A consumer brand that sells build-it-yourself mechanical kits wants a remote-controlled, six-legged robot that walks sideways like a crab. Its buyers are teenagers and adults who enjoy seeing how a mechanism works, so the moving parts must stay in view. They assemble it at home with a cross-head screwdriver and a small spanner, without soldering or riveting. It then walks left and right on a table or a smooth indoor floor.

The brand has the kit made under contract by a maker of metal construction toys. That maker's moulds open straight, without sliding cores. Its labour ends at joined sub-assemblies, and the buyer does the rest.

The robot must walk smoothly, step over small things on a desk, and stay upright wherever it stops. If someone holds a foot, neither the hand nor the robot may be hurt. The cells must be changeable without tools on the robot.

| Need | Target or limit |
|---|---|
| Volume | 20,000 kits a year |
| Factory cost | 20 euros at most, without cells |
| Mass, robot and remote with cells | 650 g at most |
| Robot's space through its stride, across x deep x high | 340 x 125 x 200 mm at most |
| Remote, stick included | 70 x 90 x 40 mm at most |
| Robot's supply | 6 V from IEC R6 (AA) cells |
| Walking speed, both ways | 0.15 m/s or more |
| Foot lift | 15 mm or more |
| Rise and fall of the body | 3 mm at most |
| Stands wherever it stops, on a slope of | 10 degrees |
| Push of a foot held in mid-stride | 8 N at most |
| Control range indoors | 3 m |

---

**What the feet must carry**

I budget 480 g for the robot and 95 g for the remote, cells included. The robot weighs 0.48 x 9.81 = 4.7 N. Six legs can walk as two tripods: the fore and hind legs of one side with the centre leg of the other. The lone centre leg carries half the weight, 2.4 N, and each outer leg 1.2 N. The harder case is a foot held by hand while the motor pushes.

**One motor or twelve**

Each leg needs a stride and a lift. Twelve small servos would do it, but even at 2 euros each they cost 24 euros, more than the whole kit may. So one motor turns one crank pin, and links do the rest. The pin's rise and fall makes the stride, and its side travel makes the lift. These are a quarter turn apart, as walking requires.

**Keeping the body level**

A plain crank lift fails. With 15 mm of sinusoidal lift, both tripods are at half height when they change over, so the body sinks by 7.5 mm against the 3 mm allowed.

Instead, two bell cranks each work a toggle of 29 and 26.5 mm between the middle shaft and a thigh's lever. Near its straight position a toggle hardly moves its ends, so the feet dwell on the floor. When it folds, the thighs lift. I estimate a rise and fall of 1.8 mm with the play in the pins.

**From a 10.5 mm throw to a 77 mm stride**

The crank rocks a 46 mm lever by 26 degrees. Two links swing two sets of arms in opposite directions, by 30 degrees each. An arm 50 mm long moves its push rod by 2 x 50 x sin 15° = 26 mm. The shin takes the rod 33.6 mm from the knee and reaches the floor at about 100 mm, so the foot travels about 77 mm. Two such steps carry the body about 150 mm per turn.

Each swing set is driven at the front only, so its bridge carries torque to the rear arms. A foot held in mid-stride puts about 0.196 N m / 0.26 rad = 0.75 N m into it. With a 2 mm web, 14 mm wide, 11.9 mm is left beside a rivet hole. There the torsion constant is 11.9 x 2³ / 3 = 32 mm⁴ and the shear is 750 x 2 / 32 = 47 MPa. A 1.2 mm web would twist 4.6 times as far. The bridge is an extruded 6063-T6 channel, sawn to length.

**Motor and gears**

A 280-size can motor gives 2 mN m at 7,000 rpm. Three stages of 10 to 46 teeth make 97 to 1. At 72 per cent efficiency, the crank gets 0.002 x 97.3 x 0.72 = 0.14 N m at 72 rpm. I estimate that walking takes 0.04 N m, and 0.07 at the change of tripods.

Two stages would need wheels of about 49 mm, hanging 13 mm lower than these. Three equal stages use one pattern of wheel, in steel 0.9 mm thick, driven by brass pinions. The output shaft runs in two greased brass bushes.

The receiver limits the motor to 0.6 A, or 2.8 mN m. That is 0.2 N m at the crank. In mid-stride a foot moves 39 mm per radian, so it pushes with 0.2 / 0.039 = 5 N.

**Depth, layer by layer**

Two body plates stand 47 mm apart, which takes the 30.8 mm motor can and the gears in line. The links from the crank work in layers ahead of the front plate. Brass hubs on the shafts keep most of the driven links square and fill the gaps between neighbours. The hip shafts are 106 mm long. The outer knee pins reach a little further: their middles lie 45.3 mm out, and with half a pin and a screw head the depth is 2 x (45.3 + 8 + 1.7) = 110 mm.

**Cells low, receiver high**

Four AA cells weigh 92 g. On top of the robot they would sit about 123 mm higher and raise the centre of mass by 123 x 92 / 480 = 24 mm, which works against standing on a slope. I hang them in two boxes along the plates' lower slanted edges, one at each side. The lids snap on and open by finger.

The infrared receiver sits on top, in view of the remote. Radio would not need that view, but it needs approvals. The remote holds two AA cells side by side under its board, and a stick that tips onto two keys.

**Metal and tooling**

The thighs and shins hold roughly 60 g of aluminium. In steel they would add about 115 g and break the mass limit. The body plates and most links are 5052-H32 sheet, 1.2 mm thick; the thighs and shins are folded from 0.9 mm. The stride lever is steel, because a tall bush twists its hanging arm.

Six push rods a kit make 120,000 a year, so blanking dies pay where laser cutting would not. Both body plates share one outline. Stamped edges are tumbled, since they will be handled. Folds have an inside radius of one thickness.

Shafts, spacers and most bushes are turned; rivets are cold-headed. Shells and boxes are ABS. Their catches are formed by steel that passes through windows and slits, so no mould needs a slider.

**Bought parts and leads**

Motor, screws, nuts, contacts, switches and connectors are bought. Most screws have locking patches. No lead crosses a moving joint. The supply and motor plugs differ in pitch and thickness, so they cannot be crossed.

**Building and servicing it**

1. Fit the gear case to the rear plate, then the boxes and lower tubes.
2. Drop the front plate over the output bush's neck, push it home and close the retainer.
3. Stack the three links on the crank pin, each on its bush, with washers between them.
4. Add the swing sets, thighs and shins.
5. Snap the receiver to its holders, then clamp the holders and plug in.

**Check against the brief**

- Volume: dies, moulds and headed parts suit 20,000 kits a year, with at most 120,000 strokes of one blanking die and 40,000 shots of one mould. Not shown until the maker's hours for riveting and staking are worked out.
- Cost: not costed. One motor, equal gear stages, a shared plate outline and slider-free moulds serve it, but pieces, tooling and labour must be priced and added up before release.
- Mass: 575 g by estimate; to be weighed.
- Robot's space: about 305 x 110 x 174 mm at the widest and highest points; met.
- Remote: about 59 x 81 x 34 mm, with the diode and the tilted stick; met.
- Supply: four AA cells in series, 6 V; met.
- Speed: 72 / 60 x 150 = 180 mm/s on fresh cells; to be tested, and lower on worn ones.
- Foot lift: 23 to 25 mm, or 19 to 20 with pin play, by estimate; to be tested.
- Rise and fall: 1.8 mm by estimate; to be tested.
- Slope: 12 degrees by estimate; to be tested.
- Held foot: 5 N in mid-stride; the 8 N limit is met by calculation. That neither the hand nor the robot be hurt is missed: the push rises toward the ends of the stride, where the crank nears its dead points, and can hurt a finger or a swing bridge there. No kit may be released until the stride link, which moves all six feet to and fro, gives way against a preloaded spring; its room, release load and travel have to be worked out and tested on a held foot, and it will add some cost. The spring does not ease the lift, whose push on a held foot, up and down, must be checked as well.
- Range: to be tested, also in sunlight.
- Moving parts in view: no cover hides the links or legs, and an 18.6 mm window in the front plate shows the gears; met.
- Table or smooth floor: the feet are bare aluminium. Their grip and the marks they leave are to be tested; if they slip or scratch, they need soft tips.
- Home assembly: no soldering or riveting, but the loose shafts and knee pins have a screw in each end, so a second screwdriver must hold one while the other is tightened. The crank-pin nut also needs thread locker. Neither is among the brief's tools, so this is missed. A hexagon-head screw in one end, held by the spanner, and a locking patch on the crank pin would avoid both, but aren't in the model yet; otherwise the brand must be asked to add them to the kit. The stick's cap comes cemented to its rocker: cemented on last, it would leave the whole remote to the maker, whose labour should end before that. The cap is 20 mm across and passes the bezel's 24 mm bore, so the buyer screws the remote together round its ready-wired board.
- Cell change: the robot's lids need no tool; the force that opens them is to be tested.

The price of one motor is many pins, whose play costs 4 to 5 mm of foot lift. Front-only drive lets the hind knee give by an estimated 0.8 mm. The receiver holders are kept level only by clamping friction, so the receiver must be in place while their screws are tightened.

The model does not yet have the preloaded spring in its stride link.

design.py (build123d, millimetres) builds the pieces and their assembly, and ends with product, the parts list, where each made piece names the folder of its shop programs. Its other words: bodies: what moves as one, the first standing still; joins: how the copies of a body hold; joints: a tree, each at 0 in the pose drawn; stops: copies that meet at the end of a range; loops: pins that close a linkage; couples: gears, screws, belts and cables; followers: pushed along until they touch; cables: drawn only; order: each copy with the way it comes from, and how far; show: about six seconds of the product at work; yearly: how many are made in a year; spec: the ratings, loads, sizes and flows of such a product; drives: what moves each axis; balances: it walks, flies, swims or balances. Part 1 of 3:

FILE: design.py
"""Six-legged crab walker kit with its infrared remote.

One motor turns one crank pin. The pin's rise and fall swings two sets of arms, whose rods stride the shins;
its side travel folds two toggles, which lift the thighs. The legs work as two tripods, and the body stays level.
"""
import math
from collections import defaultdict

from build123d import *


# ---------------------------------------------------------------- sheet, holes and fasteners
T = 1.2  # plates and links
TH = 0.9  # folded channels and holders; every bend has an inside radius of one thickness
TOGGLE_T, BRIDGE_T = 1.6, 2  # the outer toggles, which their bushes load off centre, and the bridges, which carry torque
GAP, END_PLAY, FIT = 0.3, 0.1, 0.05  # between two links on one rivet; beside a hub, collar or spacer; of a tenon or pilot in its punched hole
EYE_R, TOGGLE_EYE_R, HUB_EYE_R, BAR_W = 4, 4.2, 5.3, 5  # a link's eyes and shank
PIN_HOLE, PIN_D = 3.5, 3.4  # links run on rivet shoulders and bushes
TENON_HOLE, TENON_D = 2.3, 2.2  # the link in which a shoulder rivet is set
SHAFT_HOLE, SHAFT_D = 4.1, 4
KNEE_HOLE, KNEE_D, KNEE_L = 3.1, 3, 16
RIVET_HOLE, BUSH_BORE, SPACER_BORE, LEAD_IN = 2.1, 2.1, 4.2, 0.4
M2, M2_PITCH, M2_CORE, M2_HOLE = 2, 0.4, 1.6, 2.2
WASHER_D, WASHER_T, NUT_T = 6.5, 0.5, 1.6
TAPPING_PILOT, TAPPING_HOLE, TAPPING_SEAT = 1.7, 2.4, 4.8  # for 2.2 mm tapping screws
RIVET_HEAD_D, RIVET_HEAD_T, RIVET_TAIL_D, RIVET_TAIL_T = 4.8, 0.7, 3.4, 0.6
SHORT_SHOULDER, LONG_SHOULDER = T + GAP + 0.1, 2 * (T + GAP) + 0.1
BUSH_L = T + GAP  # plain bush, clamped by its nut
COLLAR_D, BUSH_TENON_D, LIP_D, LIP_T = 5.5, 3.45, 4.3, 0.4  # collared bushes, staked in place
SPIGOT_L, THIGH_SPIGOT_L = T + 0.2, TH + 0.25  # so little float that a loaded link tips by 3 degrees at most
BUSHES = {"Bush 3": (3, THIGH_SPIGOT_L, TOGGLE_T), "Bush 7": (7, THIGH_SPIGOT_L, TOGGLE_T),  # collar, spigot, and the sheet that it is staked in
          "Bush 1": (0.6, SPIGOT_L, T), "Bush 2": (2, SPIGOT_L, T), "Pivot bush": (7, SPIGOT_L, T), "Bush 9": (9, SPIGOT_L, T)}
HUB_D, HUB_TENON_D, HUB_LIP_D, HUB_NOSE_D = 7.5, 6, 6.8, 5.2  # hubs that keep links square and in place on the shafts
HUB_HOLE = HUB_TENON_D + FIT
ROD_COLLAR_L = 6.3

# ---------------------------------------------------------------- frame; points are (across, up) from the middle of the hips
TUBE_D, TUBE_L, TUBE_HOLE = 6, 47, 6.15
TUBES = {"Cross tube": (TUBE_L, T - 0.2), "Upper tube": (TUBE_L - 2 * TH, TH - 0.1)}  # between the shoulders, and the spigot at each end
SWING_SHAFT_L, HIP_SHAFT_L = 98, 106
TUBE_TAP, SHAFT_TAP = 7.5, 5.5  # thread depths
HIP, SWING, CRANK, BELL = (42.5, 0), (0, 20.5), (0, -66), (42, -48.5)
UPPER_TUBE, LOWER_TUBE = (37.5, 32.5), (33, -55.5)
RETAINER_SCREW, RETAINER_W, RETAINER_BOSS_R = (20.5, -65), 9.5, 6.5
PLATE_BOTTOM = -71.5
BOX_TILT, BOX_DROP = 37, 6.7  # the battery boxes lie against the plates' slanted edges
UPPER_WINDOW, MIDDLE_WINDOW, FOOT_WINDOW, GEAR_WINDOW = (21, 10.5, 11), (0, -19, 18.5), (22, -50, 6.8), (0, -50, 9.3)
BATTERY_HOLDER_L, BATTERY_HOLDER_W = TUBE_L - 0.4, 10
DECK, DECK_FROM, DECK_TO = 46.3, 13.5, 31.5  # top of the receiver holders
FORK_R, FORK_ANGLE = 5.3, 20  # their forks open outward and a little upward, behind the plates' ears
POD_PIN, POD_PIN_W, TONGUE_L, TONGUE_T, POD_BARB = (18, 11), 2.6, 8, 1, 0.5  # four barbed pins on spring tongues

# ---------------------------------------------------------------- linkage
# A turn of the crank rocks the bell cranks by 62 degrees, the toggles by 48, the stride lever by 26, the swing sets by 30, the hips by 26
# and the knees by 48 to 55. A foot strides 77 to 80 and lifts 23 to 25, or 19 to 20 with the play in the pins; the body walks 150 and rises by 1.2, or 1.8 with the play.
# Walking takes about 0.04 N m at the crank, and 0.07 as one tripod takes over from the other; no pin then carries more than 17 N.
THROW, CRANK_ANGLE = 10.5, 226
CON_ROD, BELL_LOW, BELL_HIGH, BELL_ANGLE = 42, 20.5, 24, 111
LIFT_LINK, TOGGLE_INNER, TOGGLE_OUTER = 60, 29, 26.5
STRIDE_LINK, STRIDE_ARM, STRIDE_MID, STRIDE_HANG, HANG_ANGLE = 62, 46, 23.5, 21.5, 53
SHORT_LINK, COMPANION_LINK = 22.5, 46
SWING_ARM, SWING_HUB_R, LOW_LUG, HIGH_LUG = 50, 8, (-9, -16.5), (20.5, 0)
HORN_ANGLE, HORN_L, HORN_TOP, TAB_FROM, TAB_L, TAB_RIVETS = 48, 23, 1.5, 11, 13.5, (4.7, 10.2)
SWING_BRIDGE_W, SWING_BRIDGE_H, SWING_BRIDGE_LIP = 14, 3.6, 1.1
PUSH_ROD = 109.5
THIGH, THIGH_W, THIGH_R, THIGH_WEB = 70, 15.2, 5, (11, 57)
LEVER, LEVER_ANGLE, LEVER_R, LEVER_RIVETS = 26, 73, 4.7, (10.5, 18)
BRIDGE_EDGE, BRIDGE_FROM, BRIDGE_WEB_TO, BRIDGE_TO, BRIDGE_LIP, LIP_ANGLE, BRIDGE_NOTCH = 2.2, 7.5, 19.5, 21.5, 5, 65, (4, 22)
LUG, LUG_ANGLE, LUG_FOOT, LUG_RIVETS = 27, 151, (12, 19.5), (-2.5, 6)
CENTRE_ARM, CENTRE_ARM_ANGLE, CENTRE_RIVETS, CROSS_LINK = 25, -122, (7.5, 14), 60.5
SHIN_W, SHIN_R, SHIN_PIN, SHIN_WEB_FROM = 13, 4.5, (33.5, 2.5), 13
OUTER_TIP, OUTER_WEB_TO, CENTRE_TIP, CENTRE_WEB_TO = (100.5, -2.6, 1.9), 90, (103.8, -1.8, 2.7), 84

# ---------------------------------------------------------------- depths: a part's rear face, measured from the middle toward the crank face
PLATE_F = TUBE_L / 2
FACE_F = PLATE_F + T
STEP = T + GAP
BELL_F = {-1: FACE_F + BUSHES["Pivot bush"][0] + END_PLAY, 1: FACE_F + BUSHES["Bush 9"][0] + END_PLAY}  # -1 left, 1 right
THIGH_F = HIP_SHAFT_L / 2 - END_PLAY - THIGH_W / 2  # middle of an outer thigh
LEVER_F = THIGH_F - THIGH_W / 2
TOGGLE_BUSH = {-1: "Bush 3", 1: "Bush 7"}
TOGGLE_F = {side: LEVER_F - END_PLAY - BUSHES[bush][0] - TOGGLE_T for side, bush in TOGGLE_BUSH.items()}
INNER_TOGGLE_F = {side: f - END_PLAY - T for side, f in TOGGLE_F.items()}
STRIDE_LINK_F = BELL_F[-1] + STEP - BUSH_L - WASHER_T
CRANK_F = STRIDE_LINK_F - GAP / 2 - WASHER_T - T
OUTER_ARM_F = SWING_SHAFT_L / 2 - 0.2 - T
BUSH_STEP = T + BUSHES["Bush 2"][0] + END_PLAY  # from a link to the one that turns on its Bush 2
COMPANION_F = OUTER_ARM_F - BUSH_STEP
STRIDE_HUB_F = COMPANION_F - END_PLAY - BUSHES["Bush 9"][0] - T
STRIDE_TIP_F = STRIDE_LINK_F + BUSH_STEP
SHIN_LUG_F = THIGH_F - SHIN_W / 2
INNER_ARM_F = SHIN_LUG_F + TH + GAP / 2 + STEP
SHORT_LINK_F = INNER_ARM_F - BUSH_STEP
CENTRE_F = 0.4  # a centre thigh and its arm fill the room between a 14 and a 16 mm spacer
CENTRE_ARM_F = CENTRE_F + THIGH_W / 2
CROSS_LINK_F = CENTRE_ARM_F + STEP
LUG_F = CROSS_LINK_F - BUSHES["Bush 1"][0] - END_PLAY - T
CENTRE_LUG_F = CENTRE_F + SHIN_W / 2 - TH
MIDDLE_ARM_F = CENTRE_LUG_F + GAP / 2
SPACERS = {"Spacer 16": 16, "Spacer 14": 14, "Spacer 13": 12.8}
# From the front plate to the outermost arm, three hubs fill the swing shaft: the right toggle's, the left toggle's and the inner arm's.
TOGGLE_HUB_L = INNER_TOGGLE_F[1] - FACE_F - END_PLAY
HUBS = {"Toggle hub": (TOGGLE_HUB_L, (INNER_TOGGLE_F[-1] - INNER_TOGGLE_F[1] - T - END_PLAY) / 2),  # body and nose
        "Arm hub": (INNER_ARM_F - INNER_TOGGLE_F[-1] - T - TOGGLE_HUB_L - END_PLAY, OUTER_ARM_F - INNER_ARM_F - T - END_PLAY),
        "Lever hub": (STRIDE_HUB_F - FACE_F - END_PLAY, LEVER_F - STRIDE_HUB_F - T - END_PLAY)}

# ---------------------------------------------------------------- gear train: three stages of 10 to 46, 97 to 1
MODULE, PINION_Z, WHEEL_Z, SHIFT, BACKLASH = 0.5, 10, 46, 0.3, 0.05
GEAR_CENTRES = MODULE * (PINION_Z + WHEEL_Z) / 2
MOTOR, FIRST_STUD_ANGLE = (-1.5, -49.5), 10
CASE_F, CASE_HALF, CASE_FLANGE, CASE_TOP, CASE_BOTTOM = 8, 17, 26.5, -38.5, -67.5
CASE_SCREWS = [(x, z) for x in (-23, 23) for z in (-44.5, -63.5)]
STUD_D, STUD_COLLAR, CLIP_GROOVE, CLIP_GROOVE_W, CLIP_T = 2, 0.6, 1.5, 0.5, 0.4  # DIN 6799 clip 1.5
GEAR_BUSH_D, GEAR_BORE, GEAR_BUSHES, FRONT_BUSH = 3.2, 2.07, (2, 5), 3
SEAT_D, PINION_L, PINION_F, MOTOR_PINION_BORE = 3.8, 4, 11, 2
GEAR_L = LIP_T + TH + PINION_L
OUTPUT_COLLAR_D, OUTPUT_WHEEL_F, CRANK_SEAT_D, CRANK_HUB_R = 5, 17.7, 3.2, 6
CRANK_SINK_D = 4.2  # a countersink of 90 degrees takes the output shaft's riveted end, over which the stride link passes
FRONT_BORE, REAR_BORE, JOURNAL_PLAY = 4, 3, 0.05  # the output shaft's two brass bushes; they and the gears are greased
OUTPUT_FLANGE_D, OUTPUT_PILOT_D, OUTPUT_NECK_D, OUTPUT_BUSH_F, OUTPUT_NOTCH = 7.8, 6.5, 5.4, PLATE_F - 0.9, 5.5
REAR_BUSH_D, REAR_BUSH_L, REAR_TENON_D, REAR_LIP_D = 5.5, 1.5, 4.2, 5
CRANK_PIN_L, CRANK_PIN_THREAD, CRANK_PIN_SEAT = 10.6, 4, 2.4
MOTOR_D, MOTOR_FLATS, MOTOR_L, MOTOR_BOSS, MOTOR_SCREW_X, MOTOR_TAB_X = 24.2, 18.3, 30.8, 8, 7, 8  # 280 can motor

# ---------------------------------------------------------------- cell bay, for two IEC R6 (AA) cells, 14.5 x 50.5 at most
CELL_D, CELL_L, CELL_X = 14.3, 50.3, 7.3
WALL, DRAFT = 1.3, 1
BOX_W, BOX_L, BOX_H, CELL_Z = 32, 58, 8.7, 8.6  # BOX_H: each half
BAY_END = BOX_L / 2 - WALL - 0.1  # the contacts' backs lie here
SLOT, RIB_T, CONTACT_T, CONTACT_W, BUTTON_H = 1, 1.2, 0.4, 8.6, 1.1  # a button lies 0.7 behind the ribs, and the shortest R6 pip is 1
BOX_SCREW_D, BOX_SCREW_L = 2, 5
BOX_SCREW_Y, LATCH_W, LATCH_BAR, BARB = 15, 5.8, 2.5, 0.6  # the lid's catch
RIB_W, RIB_H, PAD_FROM, PAD_TO = 2.2, 0.8, 4.7, BOX_H - 0.3  # a rib runs down each end of the box, and on over the lid's tongue as its press pad
LATCH_CATCH = BOX_H + LATCH_BAR + 0.1

# ---------------------------------------------------------------- receiver; heights from the top of its holders
POD_W, POD_L, POD_R, POD_H, POD_WALL, POD_BASE = 51, 42, 15, 14, 1.4, 1.5
POD_SCREW_Y, POD_BOARD_Z, POD_BOARD, BOARD_T = 13, 3.6, (44, 33, 11), 1.2
SWITCH_AT, SWITCH_TRAVEL, SWITCH_PITCH, SWITCH_H, SWITCH_LEVER = (-12, 5), 2, 2.5, 3.5, 7
WELL, WELL_Z = (13, 11), 9.8
EYE_AT, PAD_HOLE, LED_PITCH, PEG_HOLE = (14.5, 9.7), 0.9, 2.54, 2.2  # on the boards
LEAD_NOTCH_Y, LEAD_X, LEAD_PITCH, LEAD_D = 4.5, -19.5, 3, 1.2
LEAD_Z, LEAD_GRIP = POD_BOARD_Z + BOARD_T + LEAD_D / 2, 1  # base and cover pinch the leads' insulation
PLUG_X, PLUG_Y, PLUG_Z, SOCKET_L, PLUG_L = (-33, -25), 30, 6, 10, 5  # behind the rear plate, from the hips
SUPPLY_PLUG, MOTOR_PLUG = (3, 4), (4, 3.2)  # pitch and thickness: neither plug enters the other's socket

# ---------------------------------------------------------------- remote; heights from the floor
REMOTE_AT, REMOTE_TURN = (-175.5, -79), -4.5
REMOTE_W, REMOTE_L, REMOTE_LOW, REMOTE_TOP, REMOTE_WALL = 59, 80, 3, 24, 1.6
REMOTE_MID = (REMOTE_LOW + REMOTE_TOP) / 2
BAY_ROOF, SHELL_SEAT, SHELL_SPIGOT = 2 * BOX_H, REMOTE_MID - 2.2, 0.8
STICK_Y, STICK_Z, STICK_TILT = 16, 25.2, 12
BEZEL_R, BEZEL_H, BEZEL_BORE, BEZEL_SCREW_R, BEZEL_EAR = 21.5, 3.8, 24, 22, 2
ROCKER_R, ROCKER_T, CAP_R, CAP_DEPTH = BEZEL_BORE / 2 - 1.2, 1.4, 10, 3
SHOULDER_W, SHOULDER_R = 4, BEZEL_BORE / 2 - 0.15  # on the rocker's trunnions
LAMP_AT, LABEL_AT, LABEL_R = (9, -13), (0, -19), 14
SHELL_SCREWS = [(x, y) for x in (-22.5, 22.5) for y in (-32, 32)]
LID_SCREW_Y, EMITTER_Y, REMOTE_PAD_Y = 33.5, 30.5, 33.5
REMOTE_BOARD_Z, REMOTE_BOARD, REMOTE_PEGS = 18.2, (37, 54, 9), [(-12.5, -8), (12.5, 25)]  # board: width, length, middle
KEY_X, KEY_H, KEY_TRAVEL, STEM_D, STEM_FLAT, STEM_TOP = 5.2, 5.1, 1.2, 4, 1.4, 31


# ================================================================ plane geometry
def polar(centre, radius, angle):
    return centre[0] + radius * math.cos(math.radians(angle)), centre[1] + radius * math.sin(math.radians(angle))


def heading(a, b):
    return math.degrees(math.atan2(b[1] - a[1], b[0] - a[0]))


def carried(origin, angle, point):
    """A point of a link that lies at origin and is turned by angle."""
    return polar(origin, math.hypot(*point), angle + heading((0, 0), point))


def meet(a, ra, b, rb, hand):
    """The pin that lies ra from a and rb from b, left (1) or right (-1) of the line from a to b."""
    d = math.dist(a, b)
    return polar(a, ra, heading(a, b) + hand * math.degrees(math.acos((ra**2 + d**2 - rb**2) / (2 * ra * d))))


def sided(point, side):
    return side * point[0], point[1]


def belt(*circles):
    """The face inside a belt that runs anticlockwise round circles (x, y, r); r < 0 is a hollow, r = 0 a corner."""
    pairs = list(zip(circles, circles[1:] + circles[:1]))
    normals = [heading(a, b) - math.degrees(math.acos((a[2] - b[2]) / math.dist(a[:2], b[:2]))) for a, b in pairs]
    edges = []
    for (a, b), normal, following in zip(pairs, normals, normals[1:] + normals[:1]):
        start, end = polar(a, a[2], normal), polar(b, b[2], normal)
        edges.append(Edge.make_line(start, end))
        if b[2]:
            sweep = (following - normal) % 360 - 360 * (b[2] < 0)
            edges.append(Edge.make_three_point_arc(end, polar(b, b[2], normal + sweep / 2), polar(b, b[2], following)))
    return Face(Wire(edges))


def rounded(*corners):
    """A polygon of corners (x, y, radius)."""
    if sum(a[0] * b[1] - a[1] * b[0] for a, b in zip(corners, corners[1:] + corners[:1])) < 0:
        corners = corners[::-1]
    circles = []
    for a, b, c in zip(corners[-1:] + corners, corners, corners[1:] + corners[:1]):
        turn = (heading(b, c) - heading(a, b) + 180) % 360 - 180
        r = math.copysign(b[2], turn)
        circles.append((*polar(b, r / math.cos(math.radians(turn / 2)), heading(a, b) + 90 + turn / 2), r))
    return belt(*circles)


def folded(t, *middle):
    """The section of a strip t thick that is bent along this middle line."""
    ways = [heading(a, b) for a, b in zip(middle, middle[1:])]
    sides = {1: [], -1: []}
    for point, before, after in zip(middle, ways[:1] + ways, ways + ways[-1:]):
        turn = (after - before + 180) % 360 - 180
        for side, corners in sides.items():
            radius = 0 if not turn else t if turn * side > 0 else 2 * t
            corners.append((*polar(point, side * t / 2 / math.cos(math.radians(turn / 2)), before + 90 + turn / 2), radius))
    return rounded(*sides[-1], *sides[1][::-1])


def channel(width, edge, x, t=TH):
    """The section at x of a channel whose bends begin at y = -edge and whose web lies below."""
    z, y = (width - t) / 2, -edge - 1.5 * t
    return Plane.YZ.offset(x) * folded(t, (0.5 - edge, -z), (y, -z), (y, z), (0.5 - edge, z))


def hollows(sketch):
    """The sharp inside corners of an outline."""
    face = sketch.face()
    inside = lambda v: sum(face.is_inside(polar((v.X, v.Y), 0.03, a)) for a in range(5, 365, 15))
    return [v for v in face.outer_wire().vertices() if inside(v) > 13]


def nearest(shape, point):
    return shape.vertices().sort_by_distance((*point, 0))[0]


def teeth(count, shift):
    """An involute gear's outline, with a tooth on +x."""
    pitch, pressure = MODULE * count / 2, math.radians(20)
    base, tip, root = pitch * math.cos(pressure), pitch + MODULE * (1 + shift), pitch - MODULE * (1.25 - shift)
    involute = lambda a: math.tan(a) - a
    thick = MODULE * (math.pi / 2 + 2 * shift * math.tan(pressure)) - BACKLASH
    half = lambda r: math.degrees(thick / 2 / pitch + involute(pressure) - involute(math.acos(min(base / r, 1))))
    low, step, edges = max(base, root), 360 / count, []
    for k in range(count):
        at = lambda r, hand, on=0: polar((0, 0), r, (k + on) * step + hand * half(r))
        for hand in (-1, 1):
            edges.append(Edge.make_three_point_arc(at(low, hand), at((low + tip) / 2, hand), at(tip, hand)))
            if low > root:
                edges.append(Edge.make_line(at(root, hand), at(low, hand)))
        edges.append(Edge.make_three_point_arc(at(tip, -1), at(tip, 0), at(tip, 1)))
        edges.append(Edge.make_three_point_arc(at(root, 1), at(root, 0, 0.5), at(root, -1, 1)))
    return Face(Wire(edges))


UP = (Align.CENTER, Align.CENTER, Align.MIN)
DOWN = (Align.CENTER, Align.CENTER, Align.MAX)
FIRST_STUD = polar(MOTOR, GEAR_CENTRES, FIRST_STUD_ANGLE)
SECOND_STUD = meet(FIRST_STUD, GEAR_CENTRES, CRANK, GEAR_CENTRES, 1)


# ================================================================ frame
def body_plate_outline():
    """Waisted plate: ears for the upper tubes, hips and bell cranks, and slanted edges for the battery boxes."""
    out = polar((0, 0), 1, BOX_TILT - 90)
    edge = BOX_DROP - 0.1 + LOWER_TUBE[0] * out[0] + LOWER_TUBE[1] * out[1]
    heel_r, heel_z = 4, PLATE_BOTTOM + 4
    half = [((edge - heel_r - heel_z * out[1]) / out[0], heel_z, heel_r), (*BELL, edge - BELL[0] * out[0] - BELL[1] * out[1]),
            (32, -35.7, -6), (33, -13.5, -7), (*HIP, 6), (41, 10.2, -4), (40, 23.2, -3), (*UPPER_TUBE, 6.5), (14, 39, -15)]
    with BuildSketch() as outline:
        add(belt(*half, (*SWING, 5.5), *[(-x, y, r) for x, y, r in half[::-1]]))
        for (x, y, r) in (UPPER_WINDOW, sided(UPPER_WINDOW, -1) + UPPER_WINDOW[2:], MIDDLE_WINDOW):
            with Locations((x, y)):
                Circle(r, mode=Mode.SUBTRACT)
        for point, d in ((HIP, SHAFT_HOLE), (UPPER_TUBE, M2_HOLE), (LOWER_TUBE, PIN_HOLE), (BELL, PIN_HOLE)):
            with Locations(point, sided(point, -1)):
                Circle(d / 2, mode=Mode.SUBTRACT)
        with Locations(SWING):
            Circle(SHAFT_HOLE / 2, mode=Mode.SUBTRACT)
    return outline.sketch


def make_front_plate():
    with BuildPart() as plate:
        with BuildSketch() as outline:
            add(body_plate_outline())
            with Locations(FOOT_WINDOW[:2], sided(FOOT_WINDOW, -1)):
                Circle(FOOT_WINDOW[2], mode=Mode.SUBTRACT)
            with Locations(GEAR_WINDOW[:2]):
                Circle(GEAR_WINDOW[2], mode=Mode.SUBTRACT)
            with Locations(RETAINER_SCREW, sided(RETAINER_SCREW, -1)):
                Circle(M2_HOLE / 2, mode=Mode.SUBTRACT)
            with Locations(SECOND_STUD):  # behind the retainer
                Circle(RIVET_HOLE / 2, mode=Mode.SUBTRACT)
            with Locations(CRANK):  # keyhole: the output bush's neck passes the notch, and its pilot sits in the round seat
                Circle((OUTPUT_PILOT_D + FIT) / 2, mode=Mode.SUBTRACT)
                Rectangle(OUTPUT_NOTCH, 10, align=(Align.CENTER, Align.MAX), mode=Mode.SUBTRACT)
            fillet([nearest(outline, (side * OUTPUT_NOTCH / 2, z)) for side in (-1, 1) for z in (PLATE_BOTTOM, CRANK[1] - 2)], 0.8)
        extrude(amount=T)
    return plate.part


def make_rear_plate():
    with BuildPart() as plate:
        with BuildSketch():
            add(body_plate_outline())
            with Locations(MOTOR):  # window for the motor's terminals
                Circle(9.5, mode=Mode.SUBTRACT)
            with Locations(*CASE_SCREWS):
                Circle(M2_HOLE / 2, mode=Mode.SUBTRACT)
        extrude(amount=T)
    return plate.part


def make_retainer():
    """Its notch opens upward, takes the output bush by the neck and keeps it in the plate's seat."""
    x, z = RETAINER_SCREW
    with BuildPart() as retainer:
        with BuildSketch() as outline:
            with Locations((0, z)):
                SlotCenterToCenter(2 * x, RETAINER_W)
            with Locations(CRANK):
                Circle(RETAINER_BOSS_R)
            with Locations((0, CRANK[1] + 5)):
                SlotCenterToCenter(10, OUTPUT_NOTCH, rotation=90, mode=Mode.SUBTRACT)
            fillet([nearest(outline, (side * RETAINER_BOSS_R, z - RETAINER_W / 2)) for side in (-1, 1)], 3)
            with Locations((0, z + RETAINER_W / 2)):
                Rectangle(2 * RETAINER_BOSS_R, 2, align=(Align.CENTER, Align.MIN), mode=Mode.SUBTRACT)
            fillet([nearest(outline, (side * OUTPUT_NOTCH / 2, z + RETAINER_W / 2)) for side in (-1, 1)], 0.8)
            with Locations((x, z), (-x, z)):
                Circle(M2_HOLE / 2, mode=Mode.SUBTRACT)
        extrude(amount=T)
    return retainer.part


def end_chamfer(d):
    """The long shafts have a longer lead, to find the holes and spacers that they are pushed through."""
    return 0.5 if d == SHAFT_D else 0.15 if d < SHAFT_D else 0.3


def tapped_bar(d, length, depth, spigot=0):
    """Round bar with an M2 hole in each end."""
    end = length / 2 + spigot
    with BuildPart() as bar:
        Cylinder(d / 2, length)
        chamfer(bar.edges().filter_by(GeomType.CIRCLE), end_chamfer(d))
        if spigot:
            Cylinder(PIN_D / 2, 2 * end)
            chamfer(level(bar, end) + level(bar, -end), end_chamfer(TUBE_D))
        with Locations(Pos(0, 0, end), Pos(0, 0, -end) * Rot(180, 0, 0)):
            Cylinder(M2 / 2, depth, align=DOWN, mode=Mode.SUBTRACT)
            Cylinder(M2_CORE / 2, min(depth + 4 * M2_PITCH, length / 2) + (length <= KNEE_L), align=DOWN, mode=Mode.SUBTRACT)
    return bar.part


def make_tube(length, spigot):
    """The lower tubes' spigots locate the two plates; the upper tubes' lie in the forks of the receiver holders."""
    return tapped_bar(TUBE_D, length, TUBE_TAP, spigot)


def make_swing_shaft():
    return tapped_bar(SHAFT_D, SWING_SHAFT_L, SHAFT_TAP)


def make_hip_shaft():
    return tapped_bar(SHAFT_D, HIP_SHAFT_L, SHAFT_TAP)


def make_knee_pin():
    return tapped_bar(KNEE_D, KNEE_L, SHAFT_TAP)


def sleeve(d, bore, length, lead_in=0):
    with BuildPart() as part:
        Cylinder(d / 2, length, align=UP)
        Hole(bore / 2)
        if lead_in:
            chamfer(part.edges().filter_by(GeomType.CIRCLE).sort_by(SortBy.RADIUS)[:2], lead_in)
    return part.part


def make_spacer(length):
    return sleeve(TUBE_D, SPACER_BORE, length, LEAD_IN)


def make_battery_holder():
    """A stirrup on a lower tube; the box is screwed to its web, and the plates' edges keep it from swivelling."""
    edge, half, width = BOX_DROP - 2 * TH, BATTERY_HOLDER_W / 2, BATTERY_HOLDER_L
    with BuildPart() as holder:
        extrude(channel(width, edge, -half), 2 * half, dir=(1, 0, 0))
        with BuildSketch(Plane.XY.offset(-width / 2), Plane.XY.offset(width / 2 - TH)):
            add(rounded((-half, -edge, 0), (half, -edge, 0), (half, half, 2.5), (-half, half, 2.5)))
            Circle(TUBE_HOLE / 2, mode=Mode.SUBTRACT)
        extrude(amount=TH)
        with BuildSketch(Plane.XZ):
            with Locations((0, BOX_SCREW_Y), (0, -BOX_SCREW_Y)):
                Circle(M2_HOLE / 2)
        extrude(amount=10, mode=Mode.SUBTRACT)
    return holder.part


def make_receiver_holder():
    """A stirrup with its web upward (-y). The upper tube's screws clamp its forks between the tube's shoulders and the plates."""
    edge, width = DECK - UPPER_TUBE[1] - 2 * TH, TUBE_L
    x0, x1 = DECK_FROM - UPPER_TUBE[0], DECK_TO - UPPER_TUBE[0]
    with BuildPart() as holder:
        extrude(channel(width, edge, x0), x1 - x0, dir=(1, 0, 0))
        with BuildSketch(Plane.XY.offset(-width / 2), Plane.XY.offset(width / 2 - TH)) as fork:
            add(belt((x0, -edge, 0), (x1, -edge, 0), (x1, 0.5 - edge, 0), (0, 0, FORK_R), (x0, 0.5 - edge, 0)))
            SlotCenterPoint(polar((0, 0), FORK_R, -FORK_ANGLE), (0, 0), PIN_HOLE, mode=Mode.SUBTRACT)
            fillet(fork.vertices().sort_by_distance((*polar((0, 0), FORK_R, -FORK_ANGLE), 0))[:2], 0.6)
        extrude(amount=TH)
        with BuildSketch(Plane.XZ):
            with Locations(*[(POD_PIN[0] - UPPER_TUBE[0], way * (POD_PIN[1] - 0.35)) for way in (1, -1)]):
                RectangleRounded(POD_PIN_W + 0.2, TONGUE_T + POD_BARB + 0.3, 0.2)
        extrude(amount=20, mode=Mode.SUBTRACT)
    return holder.part


# ================================================================ motor case and gears
def make_motor_case():
    """A hat on the rear plate: the motor lies inside, the gears run on studs in front of its crown."""
    wall, foot = CASE_HALF + T / 2, -PLATE_F - CASE_F + T / 2
    with BuildPart() as case:
        hat = folded(T, (-CASE_FLANGE, foot), (-wall, foot), (-wall, T / 2), (wall, T / 2), (wall, foot), (CASE_FLANGE, foot))
        extrude(Plane.XZ.offset(-CASE_TOP) * hat, CASE_TOP - CASE_BOTTOM, dir=(0, -1, 0))
        fillet(case.edges().filter_by(Axis.Z).filter_by(lambda e: abs(e.center().X) > CASE_FLANGE - 0.01), 1.5)
        with BuildSketch():
            lobe = [(8, CASE_BOTTOM + 0.5, 0), (8, CASE_BOTTOM, 0), (5.5, CASE_BOTTOM, 1.5), (2.5, CRANK[1] - 4.5, 3)]  # rear bearing of the output shaft
            add(rounded(*lobe, *[(-x, y, r) for x, y, r in lobe[::-1]]))
        extrude(amount=T)
        with BuildSketch():
            screws = [(MOTOR[0] + x, MOTOR[1]) for x in (-MOTOR_SCREW_X, MOTOR_SCREW_X)]
            for points, d in (([MOTOR], MOTOR_BOSS + 0.1), ([CRANK], REAR_TENON_D + FIT), ([FIRST_STUD, SECOND_STUD], RIVET_HOLE), (screws + CASE_SCREWS, M2_HOLE)):
                with Locations(*points):
                    Circle(d / 2)
        extrude(amount=40, both=True, mode=Mode.SUBTRACT)
    return case.part


def turned(*profile):
    """A round piece from its half section (r, z)."""
    with BuildPart() as part:
        with BuildSketch(Plane.XZ):
            add(rounded(*[(*p, 0)[:3] for p in profile]))
        revolve(axis=Axis.Z)
    return part.part


def upset(d, head_d, head_t, bore=0):
    """The length of shank that makes a set head."""
    return head_t * (head_d**2 - bore**2) / (d**2 - bore**2)


def staked_end(d, head_d, head_t, z, blank, bore=0):
    """The half section of an end that is staked at height z, from its bore outward; as a blank it is still straight."""
    if blank:
        return [(bore / 2, z - upset(d, head_d, head_t, bore)), (d / 2, z - upset(d, head_d, head_t, bore))]
    return [(bore / 2, z - head_t), (head_d / 2, z - head_t), (head_d / 2, z), (d / 2, z)]


def stud_groove(bush):
    return STUD_COLLAR + bush + GEAR_L + 0.15


def gear_stud_profile(bush, blank=False):
    """The first stud ends in a clip's groove; the second bears the last mesh, and reaches into the front plate."""
    r, groove, first = STUD_D / 2, stud_groove(bush), bush == GEAR_BUSHES[0]
    land = groove + CLIP_GROOVE_W
    end = land + 0.8 if first else FACE_F - 0.2 - CASE_F - T
    neck = [(r, groove), (CLIP_GROOVE / 2, groove), (CLIP_GROOVE / 2, land), (r, land)] * first
    return [*staked_end(STUD_D, 2.9, 0.45, -T, blank), (r, 0), (1.75, 0), (1.75, STUD_COLLAR), (r, STUD_COLLAR), *neck, (r, end - 0.2), (r - 0.2, end), (0, end)]


def make_gear_stud(bush, blank=False):
    return turned(*gear_stud_profile(bush, blank))


def make_gear_bush(length):
    return sleeve(GEAR_BUSH_D, BUSH_BORE, length)


def make_wheel():
    with BuildPart() as wheel:
        with BuildSketch():
            add(teeth(WHEEL_Z, -SHIFT))
            Circle(SEAT_D / 2, mode=Mode.SUBTRACT)
        extrude(amount=TH)
    return wheel.part


def make_pinion(blank=False):
    """Its wheel sits on the knurled seat below z = 0, and the seat's end is staked over."""
    with BuildPart() as pinion:
        extrude(teeth(PINION_Z, SHIFT), PINION_L, dir=(0, 0, 1))
        add(turned(*staked_end(SEAT_D, 4.5, LIP_T, -TH, blank, GEAR_BORE), (SEAT_D / 2, 0), (GEAR_BORE / 2, 0)))
        Hole(GEAR_BORE / 2)
    return pinion.part


def make_motor_pinion():
    with BuildPart() as pinion:
        extrude(teeth(PINION_Z, SHIFT), PINION_L, dir=(0, 0, 1))
        Hole(MOTOR_PINION_BORE / 2)
    return pinion.part


def output_shaft_profile(blank=False):
    """The last wheel and the crank are staked on knurled seats, the crank flush; the output bush lies between the collar and the crank."""
    r, journal, seat, collar = (REAR_BORE - JOURNAL_PLAY) / 2, (FRONT_BORE - JOURNAL_PLAY) / 2, SEAT_D / 2, OUTPUT_COLLAR_D / 2
    rear, shoulder, front = CASE_F - 0.8, OUTPUT_BUSH_F - END_PLAY, CRANK_F + T
    tenon, head = CRANK_SEAT_D / 2, CRANK_SINK_D / 2
    sunk = front - (head - tenon)
    unset = sunk + (head**3 - tenon**3) / (3 * tenon**2)  # the straight end that fills the countersink
    crank_end = [(tenon, unset), (0, unset)] if blank else [(tenon, sunk), (head, front), (0, front)]
    return [(0, rear), (r - 0.3, rear), (r, rear + 0.3), *staked_end(SEAT_D, 4.4, LIP_T, OUTPUT_WHEEL_F, blank, 2 * r), (seat, OUTPUT_WHEEL_F + TH),
            (collar, OUTPUT_WHEEL_F + TH), (collar, shoulder), (journal, shoulder), (journal, CRANK_F), (tenon, CRANK_F), *crank_end]


def make_output_shaft(blank=False):
    return turned(*output_shaft_profile(blank))


OUTPUT_NECK, OUTPUT_BUSH_END = (FACE_F - FIT, FACE_F + T + END_PLAY), CRANK_F - END_PLAY


def make_output_bush():
    """Its pilot sits in the front plate, which also holds the second stud, so that the last mesh opens by 0.14 at most and keeps a contact ratio of 1.2."""
    bore, flange, pilot, neck = FRONT_BORE / 2, OUTPUT_FLANGE_D / 2, OUTPUT_PILOT_D / 2, OUTPUT_NECK_D / 2
    (back, front), end = OUTPUT_NECK, OUTPUT_BUSH_END
    return turned((bore, OUTPUT_BUSH_F), (flange, OUTPUT_BUSH_F), (flange, PLATE_F), (pilot, PLATE_F), (pilot, back), (neck, back), (neck, front), (pilot, front),
                  (pilot, end - 0.3), (pilot - 0.3, end), (bore, end))


def make_rear_bush(blank=False):
    """Staked in the motor case."""
    return turned(*staked_end(REAR_TENON_D, REAR_LIP_D, LIP_T, -T, blank, REAR_BORE), (REAR_TENON_D / 2, 0), (REAR_BUSH_D / 2, 0), (REAR_BUSH_D / 2, REAR_BUSH_L), (REAR_BORE / 2, REAR_BUSH_L))


def make_crank():
    with BuildPart() as crank:
        with BuildSketch():
            add(belt((0, 0, CRANK_HUB_R), (THROW, 0, 3.5)))
            with Locations((THROW, 0)):
                Circle((CRANK_PIN_SEAT - 0.05) / 2, mode=Mode.SUBTRACT)
        extrude(amount=T)
        with Locations((0, 0, T)):
            CounterSinkHole(CRANK_SEAT_D / 2, CRANK_SINK_D / 2, counter_sink_angle=90)
    return crank.part


def crank_pin_profile(tip_d=M2):
    """Its knurl is pressed into the crank from behind and keeps it from turning; the nut clamps it square by its head. Only the tip is threaded."""
    seat, thread, tip = CRANK_PIN_SEAT / 2, CRANK_PIN_THREAD - CRANK_PIN_L, tip_d / 2
    step_down = [(tip, thread), (M2 / 2, thread + 0.3)] * (tip_d < M2)
    return [(0, -CRANK_PIN_L), (tip - 0.2, -CRANK_PIN_L), (tip, 0.2 - CRANK_PIN_L), *step_down, (M2 / 2, 0.1 - T), (seat, 0.2 - T), (seat, 0), (2, 0), (2, 0.6), (1.8, 0.8), (0, 0.8)]


def make_crank_pin():
    return turned(*crank_pin_profile())


# ================================================================ links, rivets and bushes
def link(length, first=PIN_HOLE, second=PIN_HOLE, width=BAR_W, t=T, eyes=(EYE_R, EYE_R)):
    with BuildPart() as part:
        with BuildSketch() as outline:
            SlotCenterPoint((length / 2, 0), (0, 0), width)
            Circle(eyes[0])
            with Locations((length, 0)):
                Circle(eyes[1])
            fillet(hollows(outline.sketch), 0.8)
            for x, d in ((0, first), (length, second)):
                with Locations((x, 0)):
                    Circle(d / 2, mode=Mode.SUBTRACT)
        extrude(amount=t)
    return part.part


def make_connecting_rod():
    return link(CON_ROD)


def make_lift_link():
    return link(LIFT_LINK)


def make_inner_toggle():
    return link(TOGGLE_INNER, HUB_HOLE, TENON_HOLE, 4.4, eyes=(HUB_EYE_R, EYE_R))


def make_outer_toggle():
    return link(TOGGLE_OUTER, t=TOGGLE_T, eyes=(TOGGLE_EYE_R, TOGGLE_EYE_R))


def make_stride_link():
    return link(STRIDE_LINK)


def make_short_link():
    return link(SHORT_LINK, width=4.4)


def make_companion_link():
    return link(COMPANION_LINK)


def make_cross_link():
    return link(CROSS_LINK)


def make_push_rod():
    return link(PUSH_ROD, TENON_HOLE, width=5.5)


def make_bell_crank():
    low, high = (BELL_LOW, 0), polar((0, 0), BELL_HIGH, -BELL_ANGLE)
    with BuildPart() as bell:
        with BuildSketch() as outline:
            add([belt((0, 0, 5.5), (*low, 3.2)), belt((0, 0, 5.5), (*high, 3.2))])
            with Locations(low, high):
                Circle(EYE_R)
            fillet(nearest(outline, polar((0, 0), 6.5, -BELL_ANGLE / 2)), 5)
            fillet(hollows(outline.sketch), 0.8)
            Circle(PIN_HOLE / 2, mode=Mode.SUBTRACT)
            with Locations(low, high):
                Circle(TENON_HOLE / 2, mode=Mode.SUBTRACT)
        extrude(amount=T)
    return bell.part


def make_stride_lever():
    """The long arm steps forward to the short link and back to the stride link; the hanging arm works the companion link."""
    rise, drop = SHORT_LINK_F - STEP - STRIDE_HUB_F, STRIDE_TIP_F - STRIDE_HUB_F
    hang, up, down = polar((0, 0), STRIDE_HANG, HANG_ANGLE), 13, 29
    with BuildPart() as lever:
        steps = [(0, 0), (up, 0), (up + rise, rise), (down, rise), (down + rise - drop, drop), (STRIDE_ARM, drop)]
        extrude(Plane.XZ * folded(T, *[(x, z + T / 2) for x, z in steps]), EYE_R, both=True)
        with BuildSketch() as hub:
            add([belt((0, 0, 6), (up - 1.5, -EYE_R, 0), (up - 1.5, EYE_R, 0)), belt((0, 0, 5), (*hang, EYE_R))])
            fillet(hollows(hub.sketch), 1.5)
        extrude(amount=T)
        with BuildSketch(Plane.XY.offset(drop)):
            with Locations((STRIDE_ARM, 0)):
                Circle(EYE_R)
        extrude(amount=T)
        for points, d in (([(0, 0)], HUB_HOLE), ([hang, (STRIDE_ARM, 0)], PIN_HOLE), ([(STRIDE_MID, 0)], TENON_HOLE)):
            with Locations(*points):
                Hole(d / 2)
    return lever.part


def hub_profile(length, nose, blank=False):
    bore, tip = SHAFT_HOLE / 2, -T - nose
    return [(bore, tip), (HUB_NOSE_D / 2, tip), *staked_end(HUB_TENON_D, HUB_LIP_D, LIP_T, -T, blank, HUB_NOSE_D), (HUB_TENON_D / 2, 0), (HUB_D / 2, 0), (HUB_D / 2, length), (bore, length)]


def make_hub(length, nose, blank=False):
    """Staked with a ring punch in the link below z = 0, which it keeps square on its shaft; body and nose reach to the neighbours."""
    return turned(*hub_profile(length, nose, blank))


def shoulder_rivet_profile(shoulder, blank=False):
    head = RIVET_HEAD_D / 2
    return [*staked_end(TENON_D, RIVET_TAIL_D, RIVET_TAIL_T, -T, blank), (TENON_D / 2, 0), (PIN_D / 2, 0), (PIN_D / 2, shoulder), (head, shoulder),
            (head, shoulder + RIVET_HEAD_T - 0.25), (head - 0.25, shoulder + RIVET_HEAD_T), (0, shoulder + RIVET_HEAD_T)]


def make_shoulder_rivet(shoulder, blank=False):
    """Set in the link below z = 0; one or two links turn on its shoulder."""
    return turned(*shoulder_rivet_profile(shoulder, blank))


def collared_bush_profile(height, spigot, sheet, blank=False):
    return [*staked_end(BUSH_TENON_D, LIP_D, LIP_T, -sheet, blank, M2), (BUSH_TENON_D / 2, 0), (COLLAR_D / 2, 0), (COLLAR_D / 2, height), (PIN_D / 2, height),
            (PIN_D / 2, height + spigot), (M2 / 2, height + spigot)]


def make_collared_bush(height, spigot, sheet, blank=False):
    """Staked in the piece below z = 0 and tapped M2; a link turns on its spigot, under a screw and washer."""
    return turned(*collared_bush_profile(height, spigot, sheet, blank))


def rod_collar_profile():
    bore = BUSH_BORE / 2
    return [(bore, 0), (COLLAR_D / 2, 0), (COLLAR_D / 2, ROD_COLLAR_L), (PIN_D / 2, ROD_COLLAR_L), (PIN_D / 2, ROD_COLLAR_L + SPIGOT_L), (bore, ROD_COLLAR_L + SPIGOT_L)]


def make_rod_collar():
    return turned(*rod_collar_profile())


def make_plain_bush():
    return sleeve(PIN_D, BUSH_BORE, BUSH_L)


def make_rivet_ring():
    return sleeve(COLLAR_D, PIN_HOLE, STEP)


# ================================================================ swing sets
def horn_plane(hand):
    """x runs out along the horn, z is square to the bridge that lies on it, and y points to the arm's front or rear."""
    return Plane((0, 0, 0), (*polar((0, 0), 1, 90 - hand * HORN_ANGLE), 0), (*polar((0, 0), 1, 90 + hand * (90 - HORN_ANGLE)), 0))


def swing_arm(hand, lug=None, hole=SHAFT_HOLE):
    """A hanging arm with its horn to the right (1) or left (-1); the horn's tab is folded to the rear and carries the bridge."""
    top, along = HORN_TOP - 2 * T, 90 - hand * HORN_ANGLE
    on_horn = lambda s, up: carried((0, 0), along, (s, hand * up))
    with BuildPart() as arm:
        with BuildSketch() as outline:
            add(belt((0, 0, SWING_HUB_R), (0, -SWING_ARM, EYE_R)))
            add(rounded((*on_horn(0, top), 0), (*on_horn(HORN_L, top), 0), (*on_horn(HORN_L, -SWING_HUB_R), 5.5), (*on_horn(0, -SWING_HUB_R), 0)))
            if lug:
                SlotCenterPoint((lug[0] / 2, lug[1]), lug, 2 * EYE_R + 0.4)
            if lug == HIGH_LUG:
                Polygon((10, 0), (lug[0] - 1.8, 0), (lug[0] - 1.8, 9), (12, 6), align=None)
            fillet(nearest(outline, (hand * 7.8, -4)), 7)
            fillet(hollows(outline.sketch), 1)
            Circle(hole / 2, mode=Mode.SUBTRACT)
            with Locations((0, -SWING_ARM), *[lug] * bool(lug)):
                Circle(PIN_HOLE / 2, mode=Mode.SUBTRACT)
        extrude(amount=T)
        horn = horn_plane(hand)
        tab = folded(T, (-hand * T / 2, top - 0.5), (-hand * T / 2, HORN_TOP - T / 2), (hand * (TAB_L - T), HORN_TOP - T / 2))
        extrude(horn.location * (Plane.YZ.offset(TAB_FROM) * tab), HORN_L - TAB_FROM, dir=horn.x_dir)
        with BuildSketch(horn):
            with Locations(*[((TAB_FROM + HORN_L) / 2, hand * y) for y in TAB_RIVETS]):
                Circle(RIVET_HOLE / 2)
        extrude(amount=3, mode=Mode.SUBTRACT)
    return arm.part


def make_low_lug_arm():
    return swing_arm(-1, LOW_LUG)


def make_high_lug_arm():
    return swing_arm(1, HIGH_LUG, HUB_HOLE)


def make_left_arm():
    return swing_arm(-1)


def make_right_arm():
    return swing_arm(1, hole=HUB_HOLE)


BRIDGE_RIVET_F = [f + way * y for f, way in ((OUTER_ARM_F, -1), (MIDDLE_ARM_F, -1), (-INNER_ARM_F, 1)) for y in TAB_RIVETS]


def swing_bridge_section():
    outer, inner = SWING_BRIDGE_W / 2, SWING_BRIDGE_W / 2 - SWING_BRIDGE_LIP
    half = [(outer, 0, 1.2), (outer, SWING_BRIDGE_H, 0.4), (inner, SWING_BRIDGE_H, 0.4), (inner, BRIDGE_T, 0.6)]
    return rounded(*half, *[(-y, z, r) for y, z, r in half[::-1]])


SWING_BRIDGE_ENDS = -INNER_ARM_F - T, OUTER_ARM_F + T


def make_swing_bridge():
    """A shallow channel along x that joins the three arms of a set, and drives the centre and hind arms through its thick web.
    The robot's weight twists it by 0.6 degrees, and a held foot loads it with 70 MPa."""
    rear, front = SWING_BRIDGE_ENDS
    with BuildPart() as bridge:
        with BuildSketch(Plane.YZ.offset(rear)):
            add(swing_bridge_section())
        extrude(amount=front - rear)
        with Locations(*[(f, 0) for f in BRIDGE_RIVET_F]):
            Hole(RIVET_HOLE / 2)
    return bridge.part


# ================================================================ legs
def thigh_flange(lever):
    with BuildSketch() as flange:
        add(belt((0, 0, THIGH_R), (THIGH, -THIGH_R, 0), (THIGH, 0.3, 0)))
        with Locations((THIGH, 0)):
            Circle(THIGH_R)
        if lever:
            SlotCenterPoint(polar((0, 0), LEVER / 2, LEVER_ANGLE), (0, 0), 2 * LEVER_R)
        fillet(hollows(flange.sketch), 1.5)
        holes = [((0, 0), SHAFT_HOLE), ((THIGH, 0), KNEE_HOLE)]
        if lever:
            holes += [(polar((0, 0), LEVER, LEVER_ANGLE), PIN_HOLE), *[(polar((0, 0), s, LEVER_ANGLE), RIVET_HOLE) for s in LEVER_RIVETS]]
        for point, d in holes:
            with Locations(point):
                Circle(d / 2, mode=Mode.SUBTRACT)
    return flange.sketch


def thigh(lever_side):
    """A channel, open upward, from the hip to the knee; an outer thigh's inner flange rises as the lifting lever."""
    with BuildPart() as part:
        extrude(channel(THIGH_W, THIGH_R, THIGH_WEB[0]), THIGH_WEB[1] - THIGH_WEB[0], dir=(1, 0, 0))
        for side in (-1, 1):
            extrude(Pos(0, 0, side * THIGH_W / 2) * thigh_flange(side == lever_side), TH, dir=(0, 0, -side))
        if not lever_side:
            with BuildSketch():
                with Locations(*[(x, 0) for x in CENTRE_RIVETS]):
                    Circle(RIVET_HOLE / 2)
            extrude(amount=THIGH_W, mode=Mode.SUBTRACT)
    return part.part


def make_right_thigh():
    return thigh(-1)


def make_left_thigh():
    return thigh(1)


def make_centre_thigh():
    return thigh(0)


def make_centre_arm():
    tip = polar((0, 0), CENTRE_ARM, CENTRE_ARM_ANGLE)
    with BuildPart() as arm:
        with BuildSketch():
            add(belt((0, 0, THIGH_R), (*tip, EYE_R), (9, -17, -9), (CENTRE_RIVETS[1], 0, 3.7)))
            for points, d in (([(0, 0)], SHAFT_HOLE), ([tip], TENON_HOLE), ([(x, 0) for x in CENTRE_RIVETS], RIVET_HOLE)):
                with Locations(*points):
                    Circle(d / 2, mode=Mode.SUBTRACT)
        extrude(amount=T)
    return arm.part


LUG_RIVET_S = sum(LUG_FOOT) / 2
LUG_EYE = polar((0, 0), LUG, LUG_ANGLE - LEVER_ANGLE)


def make_thigh_bridge():
    """Joins the levers of a fore and a hind thigh, and lifts the hind and centre legs by its twist; x runs up the lever, and a lip stiffens its top edge.
    Under the robot's weight the hind knee gives 0.8 and the centre knee 0.6, at 60 MPa."""
    width, y = 2 * LEVER_F, -BRIDGE_EDGE - 1.5 * BRIDGE_T
    with BuildPart() as bridge:
        extrude(channel(width, BRIDGE_EDGE, BRIDGE_FROM, BRIDGE_T), BRIDGE_WEB_TO - BRIDGE_FROM, dir=(1, 0, 0))
        with BuildSketch(Plane.XY.offset(-width / 2), Plane.XY.offset(width / 2 - BRIDGE_T)):
            add(rounded((BRIDGE_FROM, -BRIDGE_EDGE, 0), (BRIDGE_WEB_TO, -BRIDGE_EDGE, 0), (BRIDGE_TO, -1, 1.5), (BRIDGE_TO, 4.4, 1.5), (BRIDGE_FROM, 4.4, 1.5)))
            with Locations(*[(s, 0) for s in LEVER_RIVETS]):
                Circle(RIVET_HOLE / 2, mode=Mode.SUBTRACT)
        extrude(amount=BRIDGE_T)
        fold = (BRIDGE_TO + 0.5, y)
        extrude(folded(BRIDGE_T, (BRIDGE_WEB_TO - 1, y), fold, polar(fold, BRIDGE_LIP, -LIP_ANGLE)), LEVER_F - 2 * BRIDGE_T - 0.5, both=True)
        with BuildSketch(Plane.XZ):
            with Locations((BRIDGE_FROM, 0)):  # clears the centre thigh
                RectangleRounded(2 * BRIDGE_NOTCH[0], BRIDGE_NOTCH[1], 1.5)
            with Locations(*[(LUG_RIVET_S, z) for z in LUG_RIVETS]):
                Circle(RIVET_HOLE / 2)
        extrude(amount=10, mode=Mode.SUBTRACT)
    return bridge.part


def make_bridge_lug():
    """Reaches in from the bridge to the cross link of the opposite centre thigh."""
    foot, (x0, x1) = -BRIDGE_EDGE - BRIDGE_T, LUG_FOOT
    with BuildPart() as lug:
        section = folded(T, (foot + 2 * T + 0.5, -LUG_F - T / 2), (foot + T / 2, -LUG_F - T / 2), (foot + T / 2, LUG_RIVETS[1] + 3.5))
        extrude(Plane.YZ.offset(x0) * section, x1 - x0, dir=(1, 0, 0))
        with BuildSketch(Plane.XY.offset(-LUG_F - T)):
            add(belt((x0, foot + 2 * T, 0), (x1, foot + 2 * T, 0), (x1 - 3, 1, 3), (*LUG_EYE, EYE_R), (x0 - 3, 0, -3)))
            with Locations(LUG_EYE):
                Circle(PIN_HOLE / 2, mode=Mode.SUBTRACT)
        extrude(amount=T)
        with BuildSketch(Plane.XZ):
            with Locations(*[(LUG_RIVET_S, z) for z in LUG_RIVETS]):
                Circle(RIVET_HOLE / 2)
        extrude(amount=10, mode=Mode.SUBTRACT)
    return lug.part


def shin_flange(tip, lug):
    """With a lug for the push rod, or with a notch that lets the driver and the wrench reach it. Without a tip it ends at the lug."""
    with BuildSketch() as flange:
        if tip:
            add(belt((0, 0, SHIN_R), tip))
        else:
            add(belt((0, 0, SHIN_R), (SHIN_PIN[0] + EYE_R, -SHIN_R, 0), (SHIN_PIN[0] + EYE_R, SHIN_PIN[1], 0), (SHIN_PIN[0], 3, 0)))
        with Locations(SHIN_PIN):
            Circle(EYE_R if lug else 3.6, mode=Mode.ADD if lug else Mode.SUBTRACT)
        if lug:
            fillet(hollows(flange.sketch), 1)
            with Locations(SHIN_PIN):
                Circle(M2_HOLE / 2, mode=Mode.SUBTRACT)
        else:
            fillet([nearest(flange, (SHIN_PIN[0] + x, 3)) for x in (-3.5, 3.5)], 0.8)
        Circle(KNEE_HOLE / 2, mode=Mode.SUBTRACT)
    return flange.sketch

def outer_shin(long_side):
    """A channel from the knee to the rod, and below it an angle whose flange runs on as the foot."""
    end, z = SHIN_PIN[0] + EYE_R, SHIN_W / 2
    with BuildPart() as shin:
        extrude(channel(SHIN_W, SHIN_R, SHIN_WEB_FROM), OUTER_WEB_TO - SHIN_WEB_FROM, dir=(1, 0, 0))
        with BuildSketch(Plane.XZ):
            corners = [(end, -z - 1, 0), (OUTER_WEB_TO + 1, -z - 1, 0), (OUTER_WEB_TO + 1, z - 6, 0), (end, 2 * TH + 1 - z, 0.6)]
            add(rounded(*[(x, long_side * y, r) for x, y, r in corners]))
        extrude(amount=10, mode=Mode.SUBTRACT)
        for side in (-1, 1):
            flange = shin_flange(OUTER_TIP, False) if side == long_side else shin_flange(None, True)
            extrude(Pos(0, 0, side * z) * flange, TH, dir=(0, 0, -side))
    return shin.part


def make_right_shin():
    return outer_shin(-1)


def make_left_shin():
    return outer_shin(1)


def make_centre_shin():
    """A centre leg carries as much as two outer ones, so both its flanges reach the floor."""
    with BuildPart() as shin:
        extrude(channel(SHIN_W, SHIN_R, SHIN_WEB_FROM), CENTRE_WEB_TO - SHIN_WEB_FROM, dir=(1, 0, 0))
        for side in (-1, 1):
            extrude(Pos(0, 0, side * SHIN_W / 2) * shin_flange(CENTRE_TIP, side < 0), TH, dir=(0, 0, -side))
    return shin.part


# ================================================================ mouldings
def drafted(width, length, z, height, radius=0, at=(0, 0), draft=DRAFT):
    """A block that is width x length at z, and narrows over its height (downward, if that is negative)."""
    with BuildPart() as block:
        with BuildSketch(Plane.XY.offset(z)):
            with Locations(at):
                RectangleRounded(width, length, radius) if radius else Rectangle(width, length)
        extrude(amount=height, taper=draft)
    return block.part


def post(at, d, z, height, draft=DRAFT):
    """A round boss or pin that is d across at z, and narrows over its height."""
    with BuildPart() as part:
        with Locations(Pos(*at, z) * Rot(180 * (height < 0), 0, 0)):
            Cone(d / 2, d / 2 - abs(height) * math.tan(math.radians(draft)), abs(height), align=UP)
    return part.part


def level(part, z):
    """The edges that lie flat at height z."""
    return part.edges().filter_by(lambda e: abs(e.bounding_box().min.Z - z) < 0.01 and e.bounding_box().size.Z < 0.01)


def box_half(wall=0):
    """The outside of half a battery box, or the room in it."""
    with BuildPart() as half:
        add(drafted(BOX_W - 2 * wall, BOX_L - 2 * wall, BOX_H, wall - BOX_H, 2 - wall, draft=0.6))
        fillet(half.faces().sort_by(Axis.Z)[0].edges(), 1.8 - wall)
    return half.part


def contact_ribs():
    """Behind these ribs the contacts stand in slots at both ends of a cell bay."""
    y, outer = BAY_END - SLOT - RIB_T / 2, CELL_X + CONTACT_W / 2
    with BuildPart() as ribs:
        for end in (-1, 1):
            add(drafted(9, RIB_T, WALL - 0.1, 2.6, at=(0, end * y), draft=0.6))
            for side in (-1, 1):
                add(drafted(2.4, RIB_T, WALL - 0.1, 6.4, at=(side * (outer - 0.1), end * y), draft=0.6))
                add(drafted(RIB_T, 2.6, WALL - 0.1, 6.4, at=(side * (outer + 0.55), end * (y + 0.8)), draft=0.6))
                if end > 0:  # the single contacts are held apart
                    add(drafted(1.1, 2.6, WALL - 0.1, 2.6, at=(side * (outer - CONTACT_W - 0.5), y + 0.8), draft=0.6))
    return ribs.part


def latch_windows(top=BOX_H - LATCH_BAR):
    """One at each side of the rib."""
    width = (LATCH_W - RIB_W) / 2 + 0.3
    return [drafted(width, 2 * WALL + 0.4, -0.1, top + 0.1, at=(side * (RIB_W + width) / 2, end * BOX_L / 2), draft=0.6) for side in (-1, 1) for end in (-1, 1)]


def end_ribs(root, low, top):
    """They stand out from y = root, and taper with the box's ends."""
    face = BOX_L / 2 + RIB_H
    with BuildPart() as ribs:
        with BuildSketch(Plane.YZ):
            for end in (-1, 1):
                add(rounded((end * root, low, 0), (end * (face - 0.1), low, 1.2), (end * face, top, 0), (end * root, top, 0)))
        extrude(amount=RIB_W / 2, both=True)
    return ribs.part


def box_notches():
    """The leads leave at the rear, wedged in these notches."""
    return [drafted(LEAD_GRIP + 0.15, 2.6, BOX_H + 0.1, -1.9, at=(x, BOX_L / 2 - 0.5), draft=2) for x in (-CELL_X, CELL_X)]


def make_battery_box():
    with BuildPart() as box:
        add(box_half())
        add(end_ribs(BOX_L / 2 - 2, 0, BOX_H))
        add(box_half(WALL), mode=Mode.SUBTRACT)
        add(contact_ribs())
        add([post((0, y), 4.5, WALL - 0.1, BOX_SCREW_L - TH - WALL + 0.2) for y in (-BOX_SCREW_Y, BOX_SCREW_Y)])
        with GridLocations(2 * CELL_X, 2 * BOX_SCREW_Y, 2, 2), Locations((0, 0, CELL_Z)):  # the bosses stand between the cells
            Cylinder(CELL_X - 0.02, 5, rotation=(90, 0, 0), mode=Mode.SUBTRACT)
        with Locations((0, BOX_SCREW_Y), (0, -BOX_SCREW_Y)):
            Hole(0.8 * BOX_SCREW_D / 2)
        add(latch_windows(), mode=Mode.SUBTRACT)
        add(box_notches(), mode=Mode.SUBTRACT)
    return box.part


def latch_slots():
    return [drafted(LATCH_W + 2.2, 2 * WALL + 0.4, -0.1, BOX_H + 0.1, at=(0, end * BOX_L / 2), draft=0.6) for end in (-1, 1)]


def barb_gaps():
    """Between the two barbs of a tongue, for the box's rib."""
    return [drafted(RIB_W + 0.6, 2 * WALL + 0.4, LATCH_CATCH + 2, PAD_TO - LATCH_CATCH - 2, at=(0, end * BOX_L / 2), draft=0.6) for end in (-1, 1)]


def make_battery_lid():
    """A tongue at each end stands free between two slits and snaps under the box's bar with two barbs; about 7 N on its pad frees it."""
    face, catch = BOX_L / 2 - WALL, LATCH_CATCH
    with BuildPart() as lid:
        add(box_half())
        add(box_half(WALL), mode=Mode.SUBTRACT)
        for end in (-1, 1):
            corners = [(face - 1.4, WALL - 0.1), (face + BARB, WALL - 0.1), (face + BARB, catch + 0.4), (face - 0.3, catch + 1.9), (face - 1.1, catch + 1.9)]
            tongue = extrude(Plane.YZ * rounded(*[(end * y, z, 0) for y, z in corners]), LATCH_W, both=True, mode=Mode.PRIVATE)
            add(tongue & drafted(LATCH_W, BOX_L, 0, catch + 2, draft=0.6))
        add(latch_slots() + latch_windows(catch) + barb_gaps(), mode=Mode.SUBTRACT)
        add(end_ribs(face - 0.5, PAD_FROM, PAD_TO))
    return lid.part


def pod_dome(wall=0):
    with BuildPart() as dome:
        add(drafted(POD_W - 2 * wall, POD_L - 2 * wall, POD_BASE, POD_H - wall, POD_R - wall))
        fillet(dome.faces().sort_by(Axis.Z)[-1].edges(), 12.5 - wall)
    return dome.part


def switch_well(wall=0):
    """The finger recess round the switch's lever."""
    return drafted(WELL[0] + 2 * wall, WELL[1] + 2 * wall, POD_BASE + POD_H + 1, WELL_Z - wall - POD_BASE - POD_H - 1, 2 + wall, SWITCH_AT, 2)
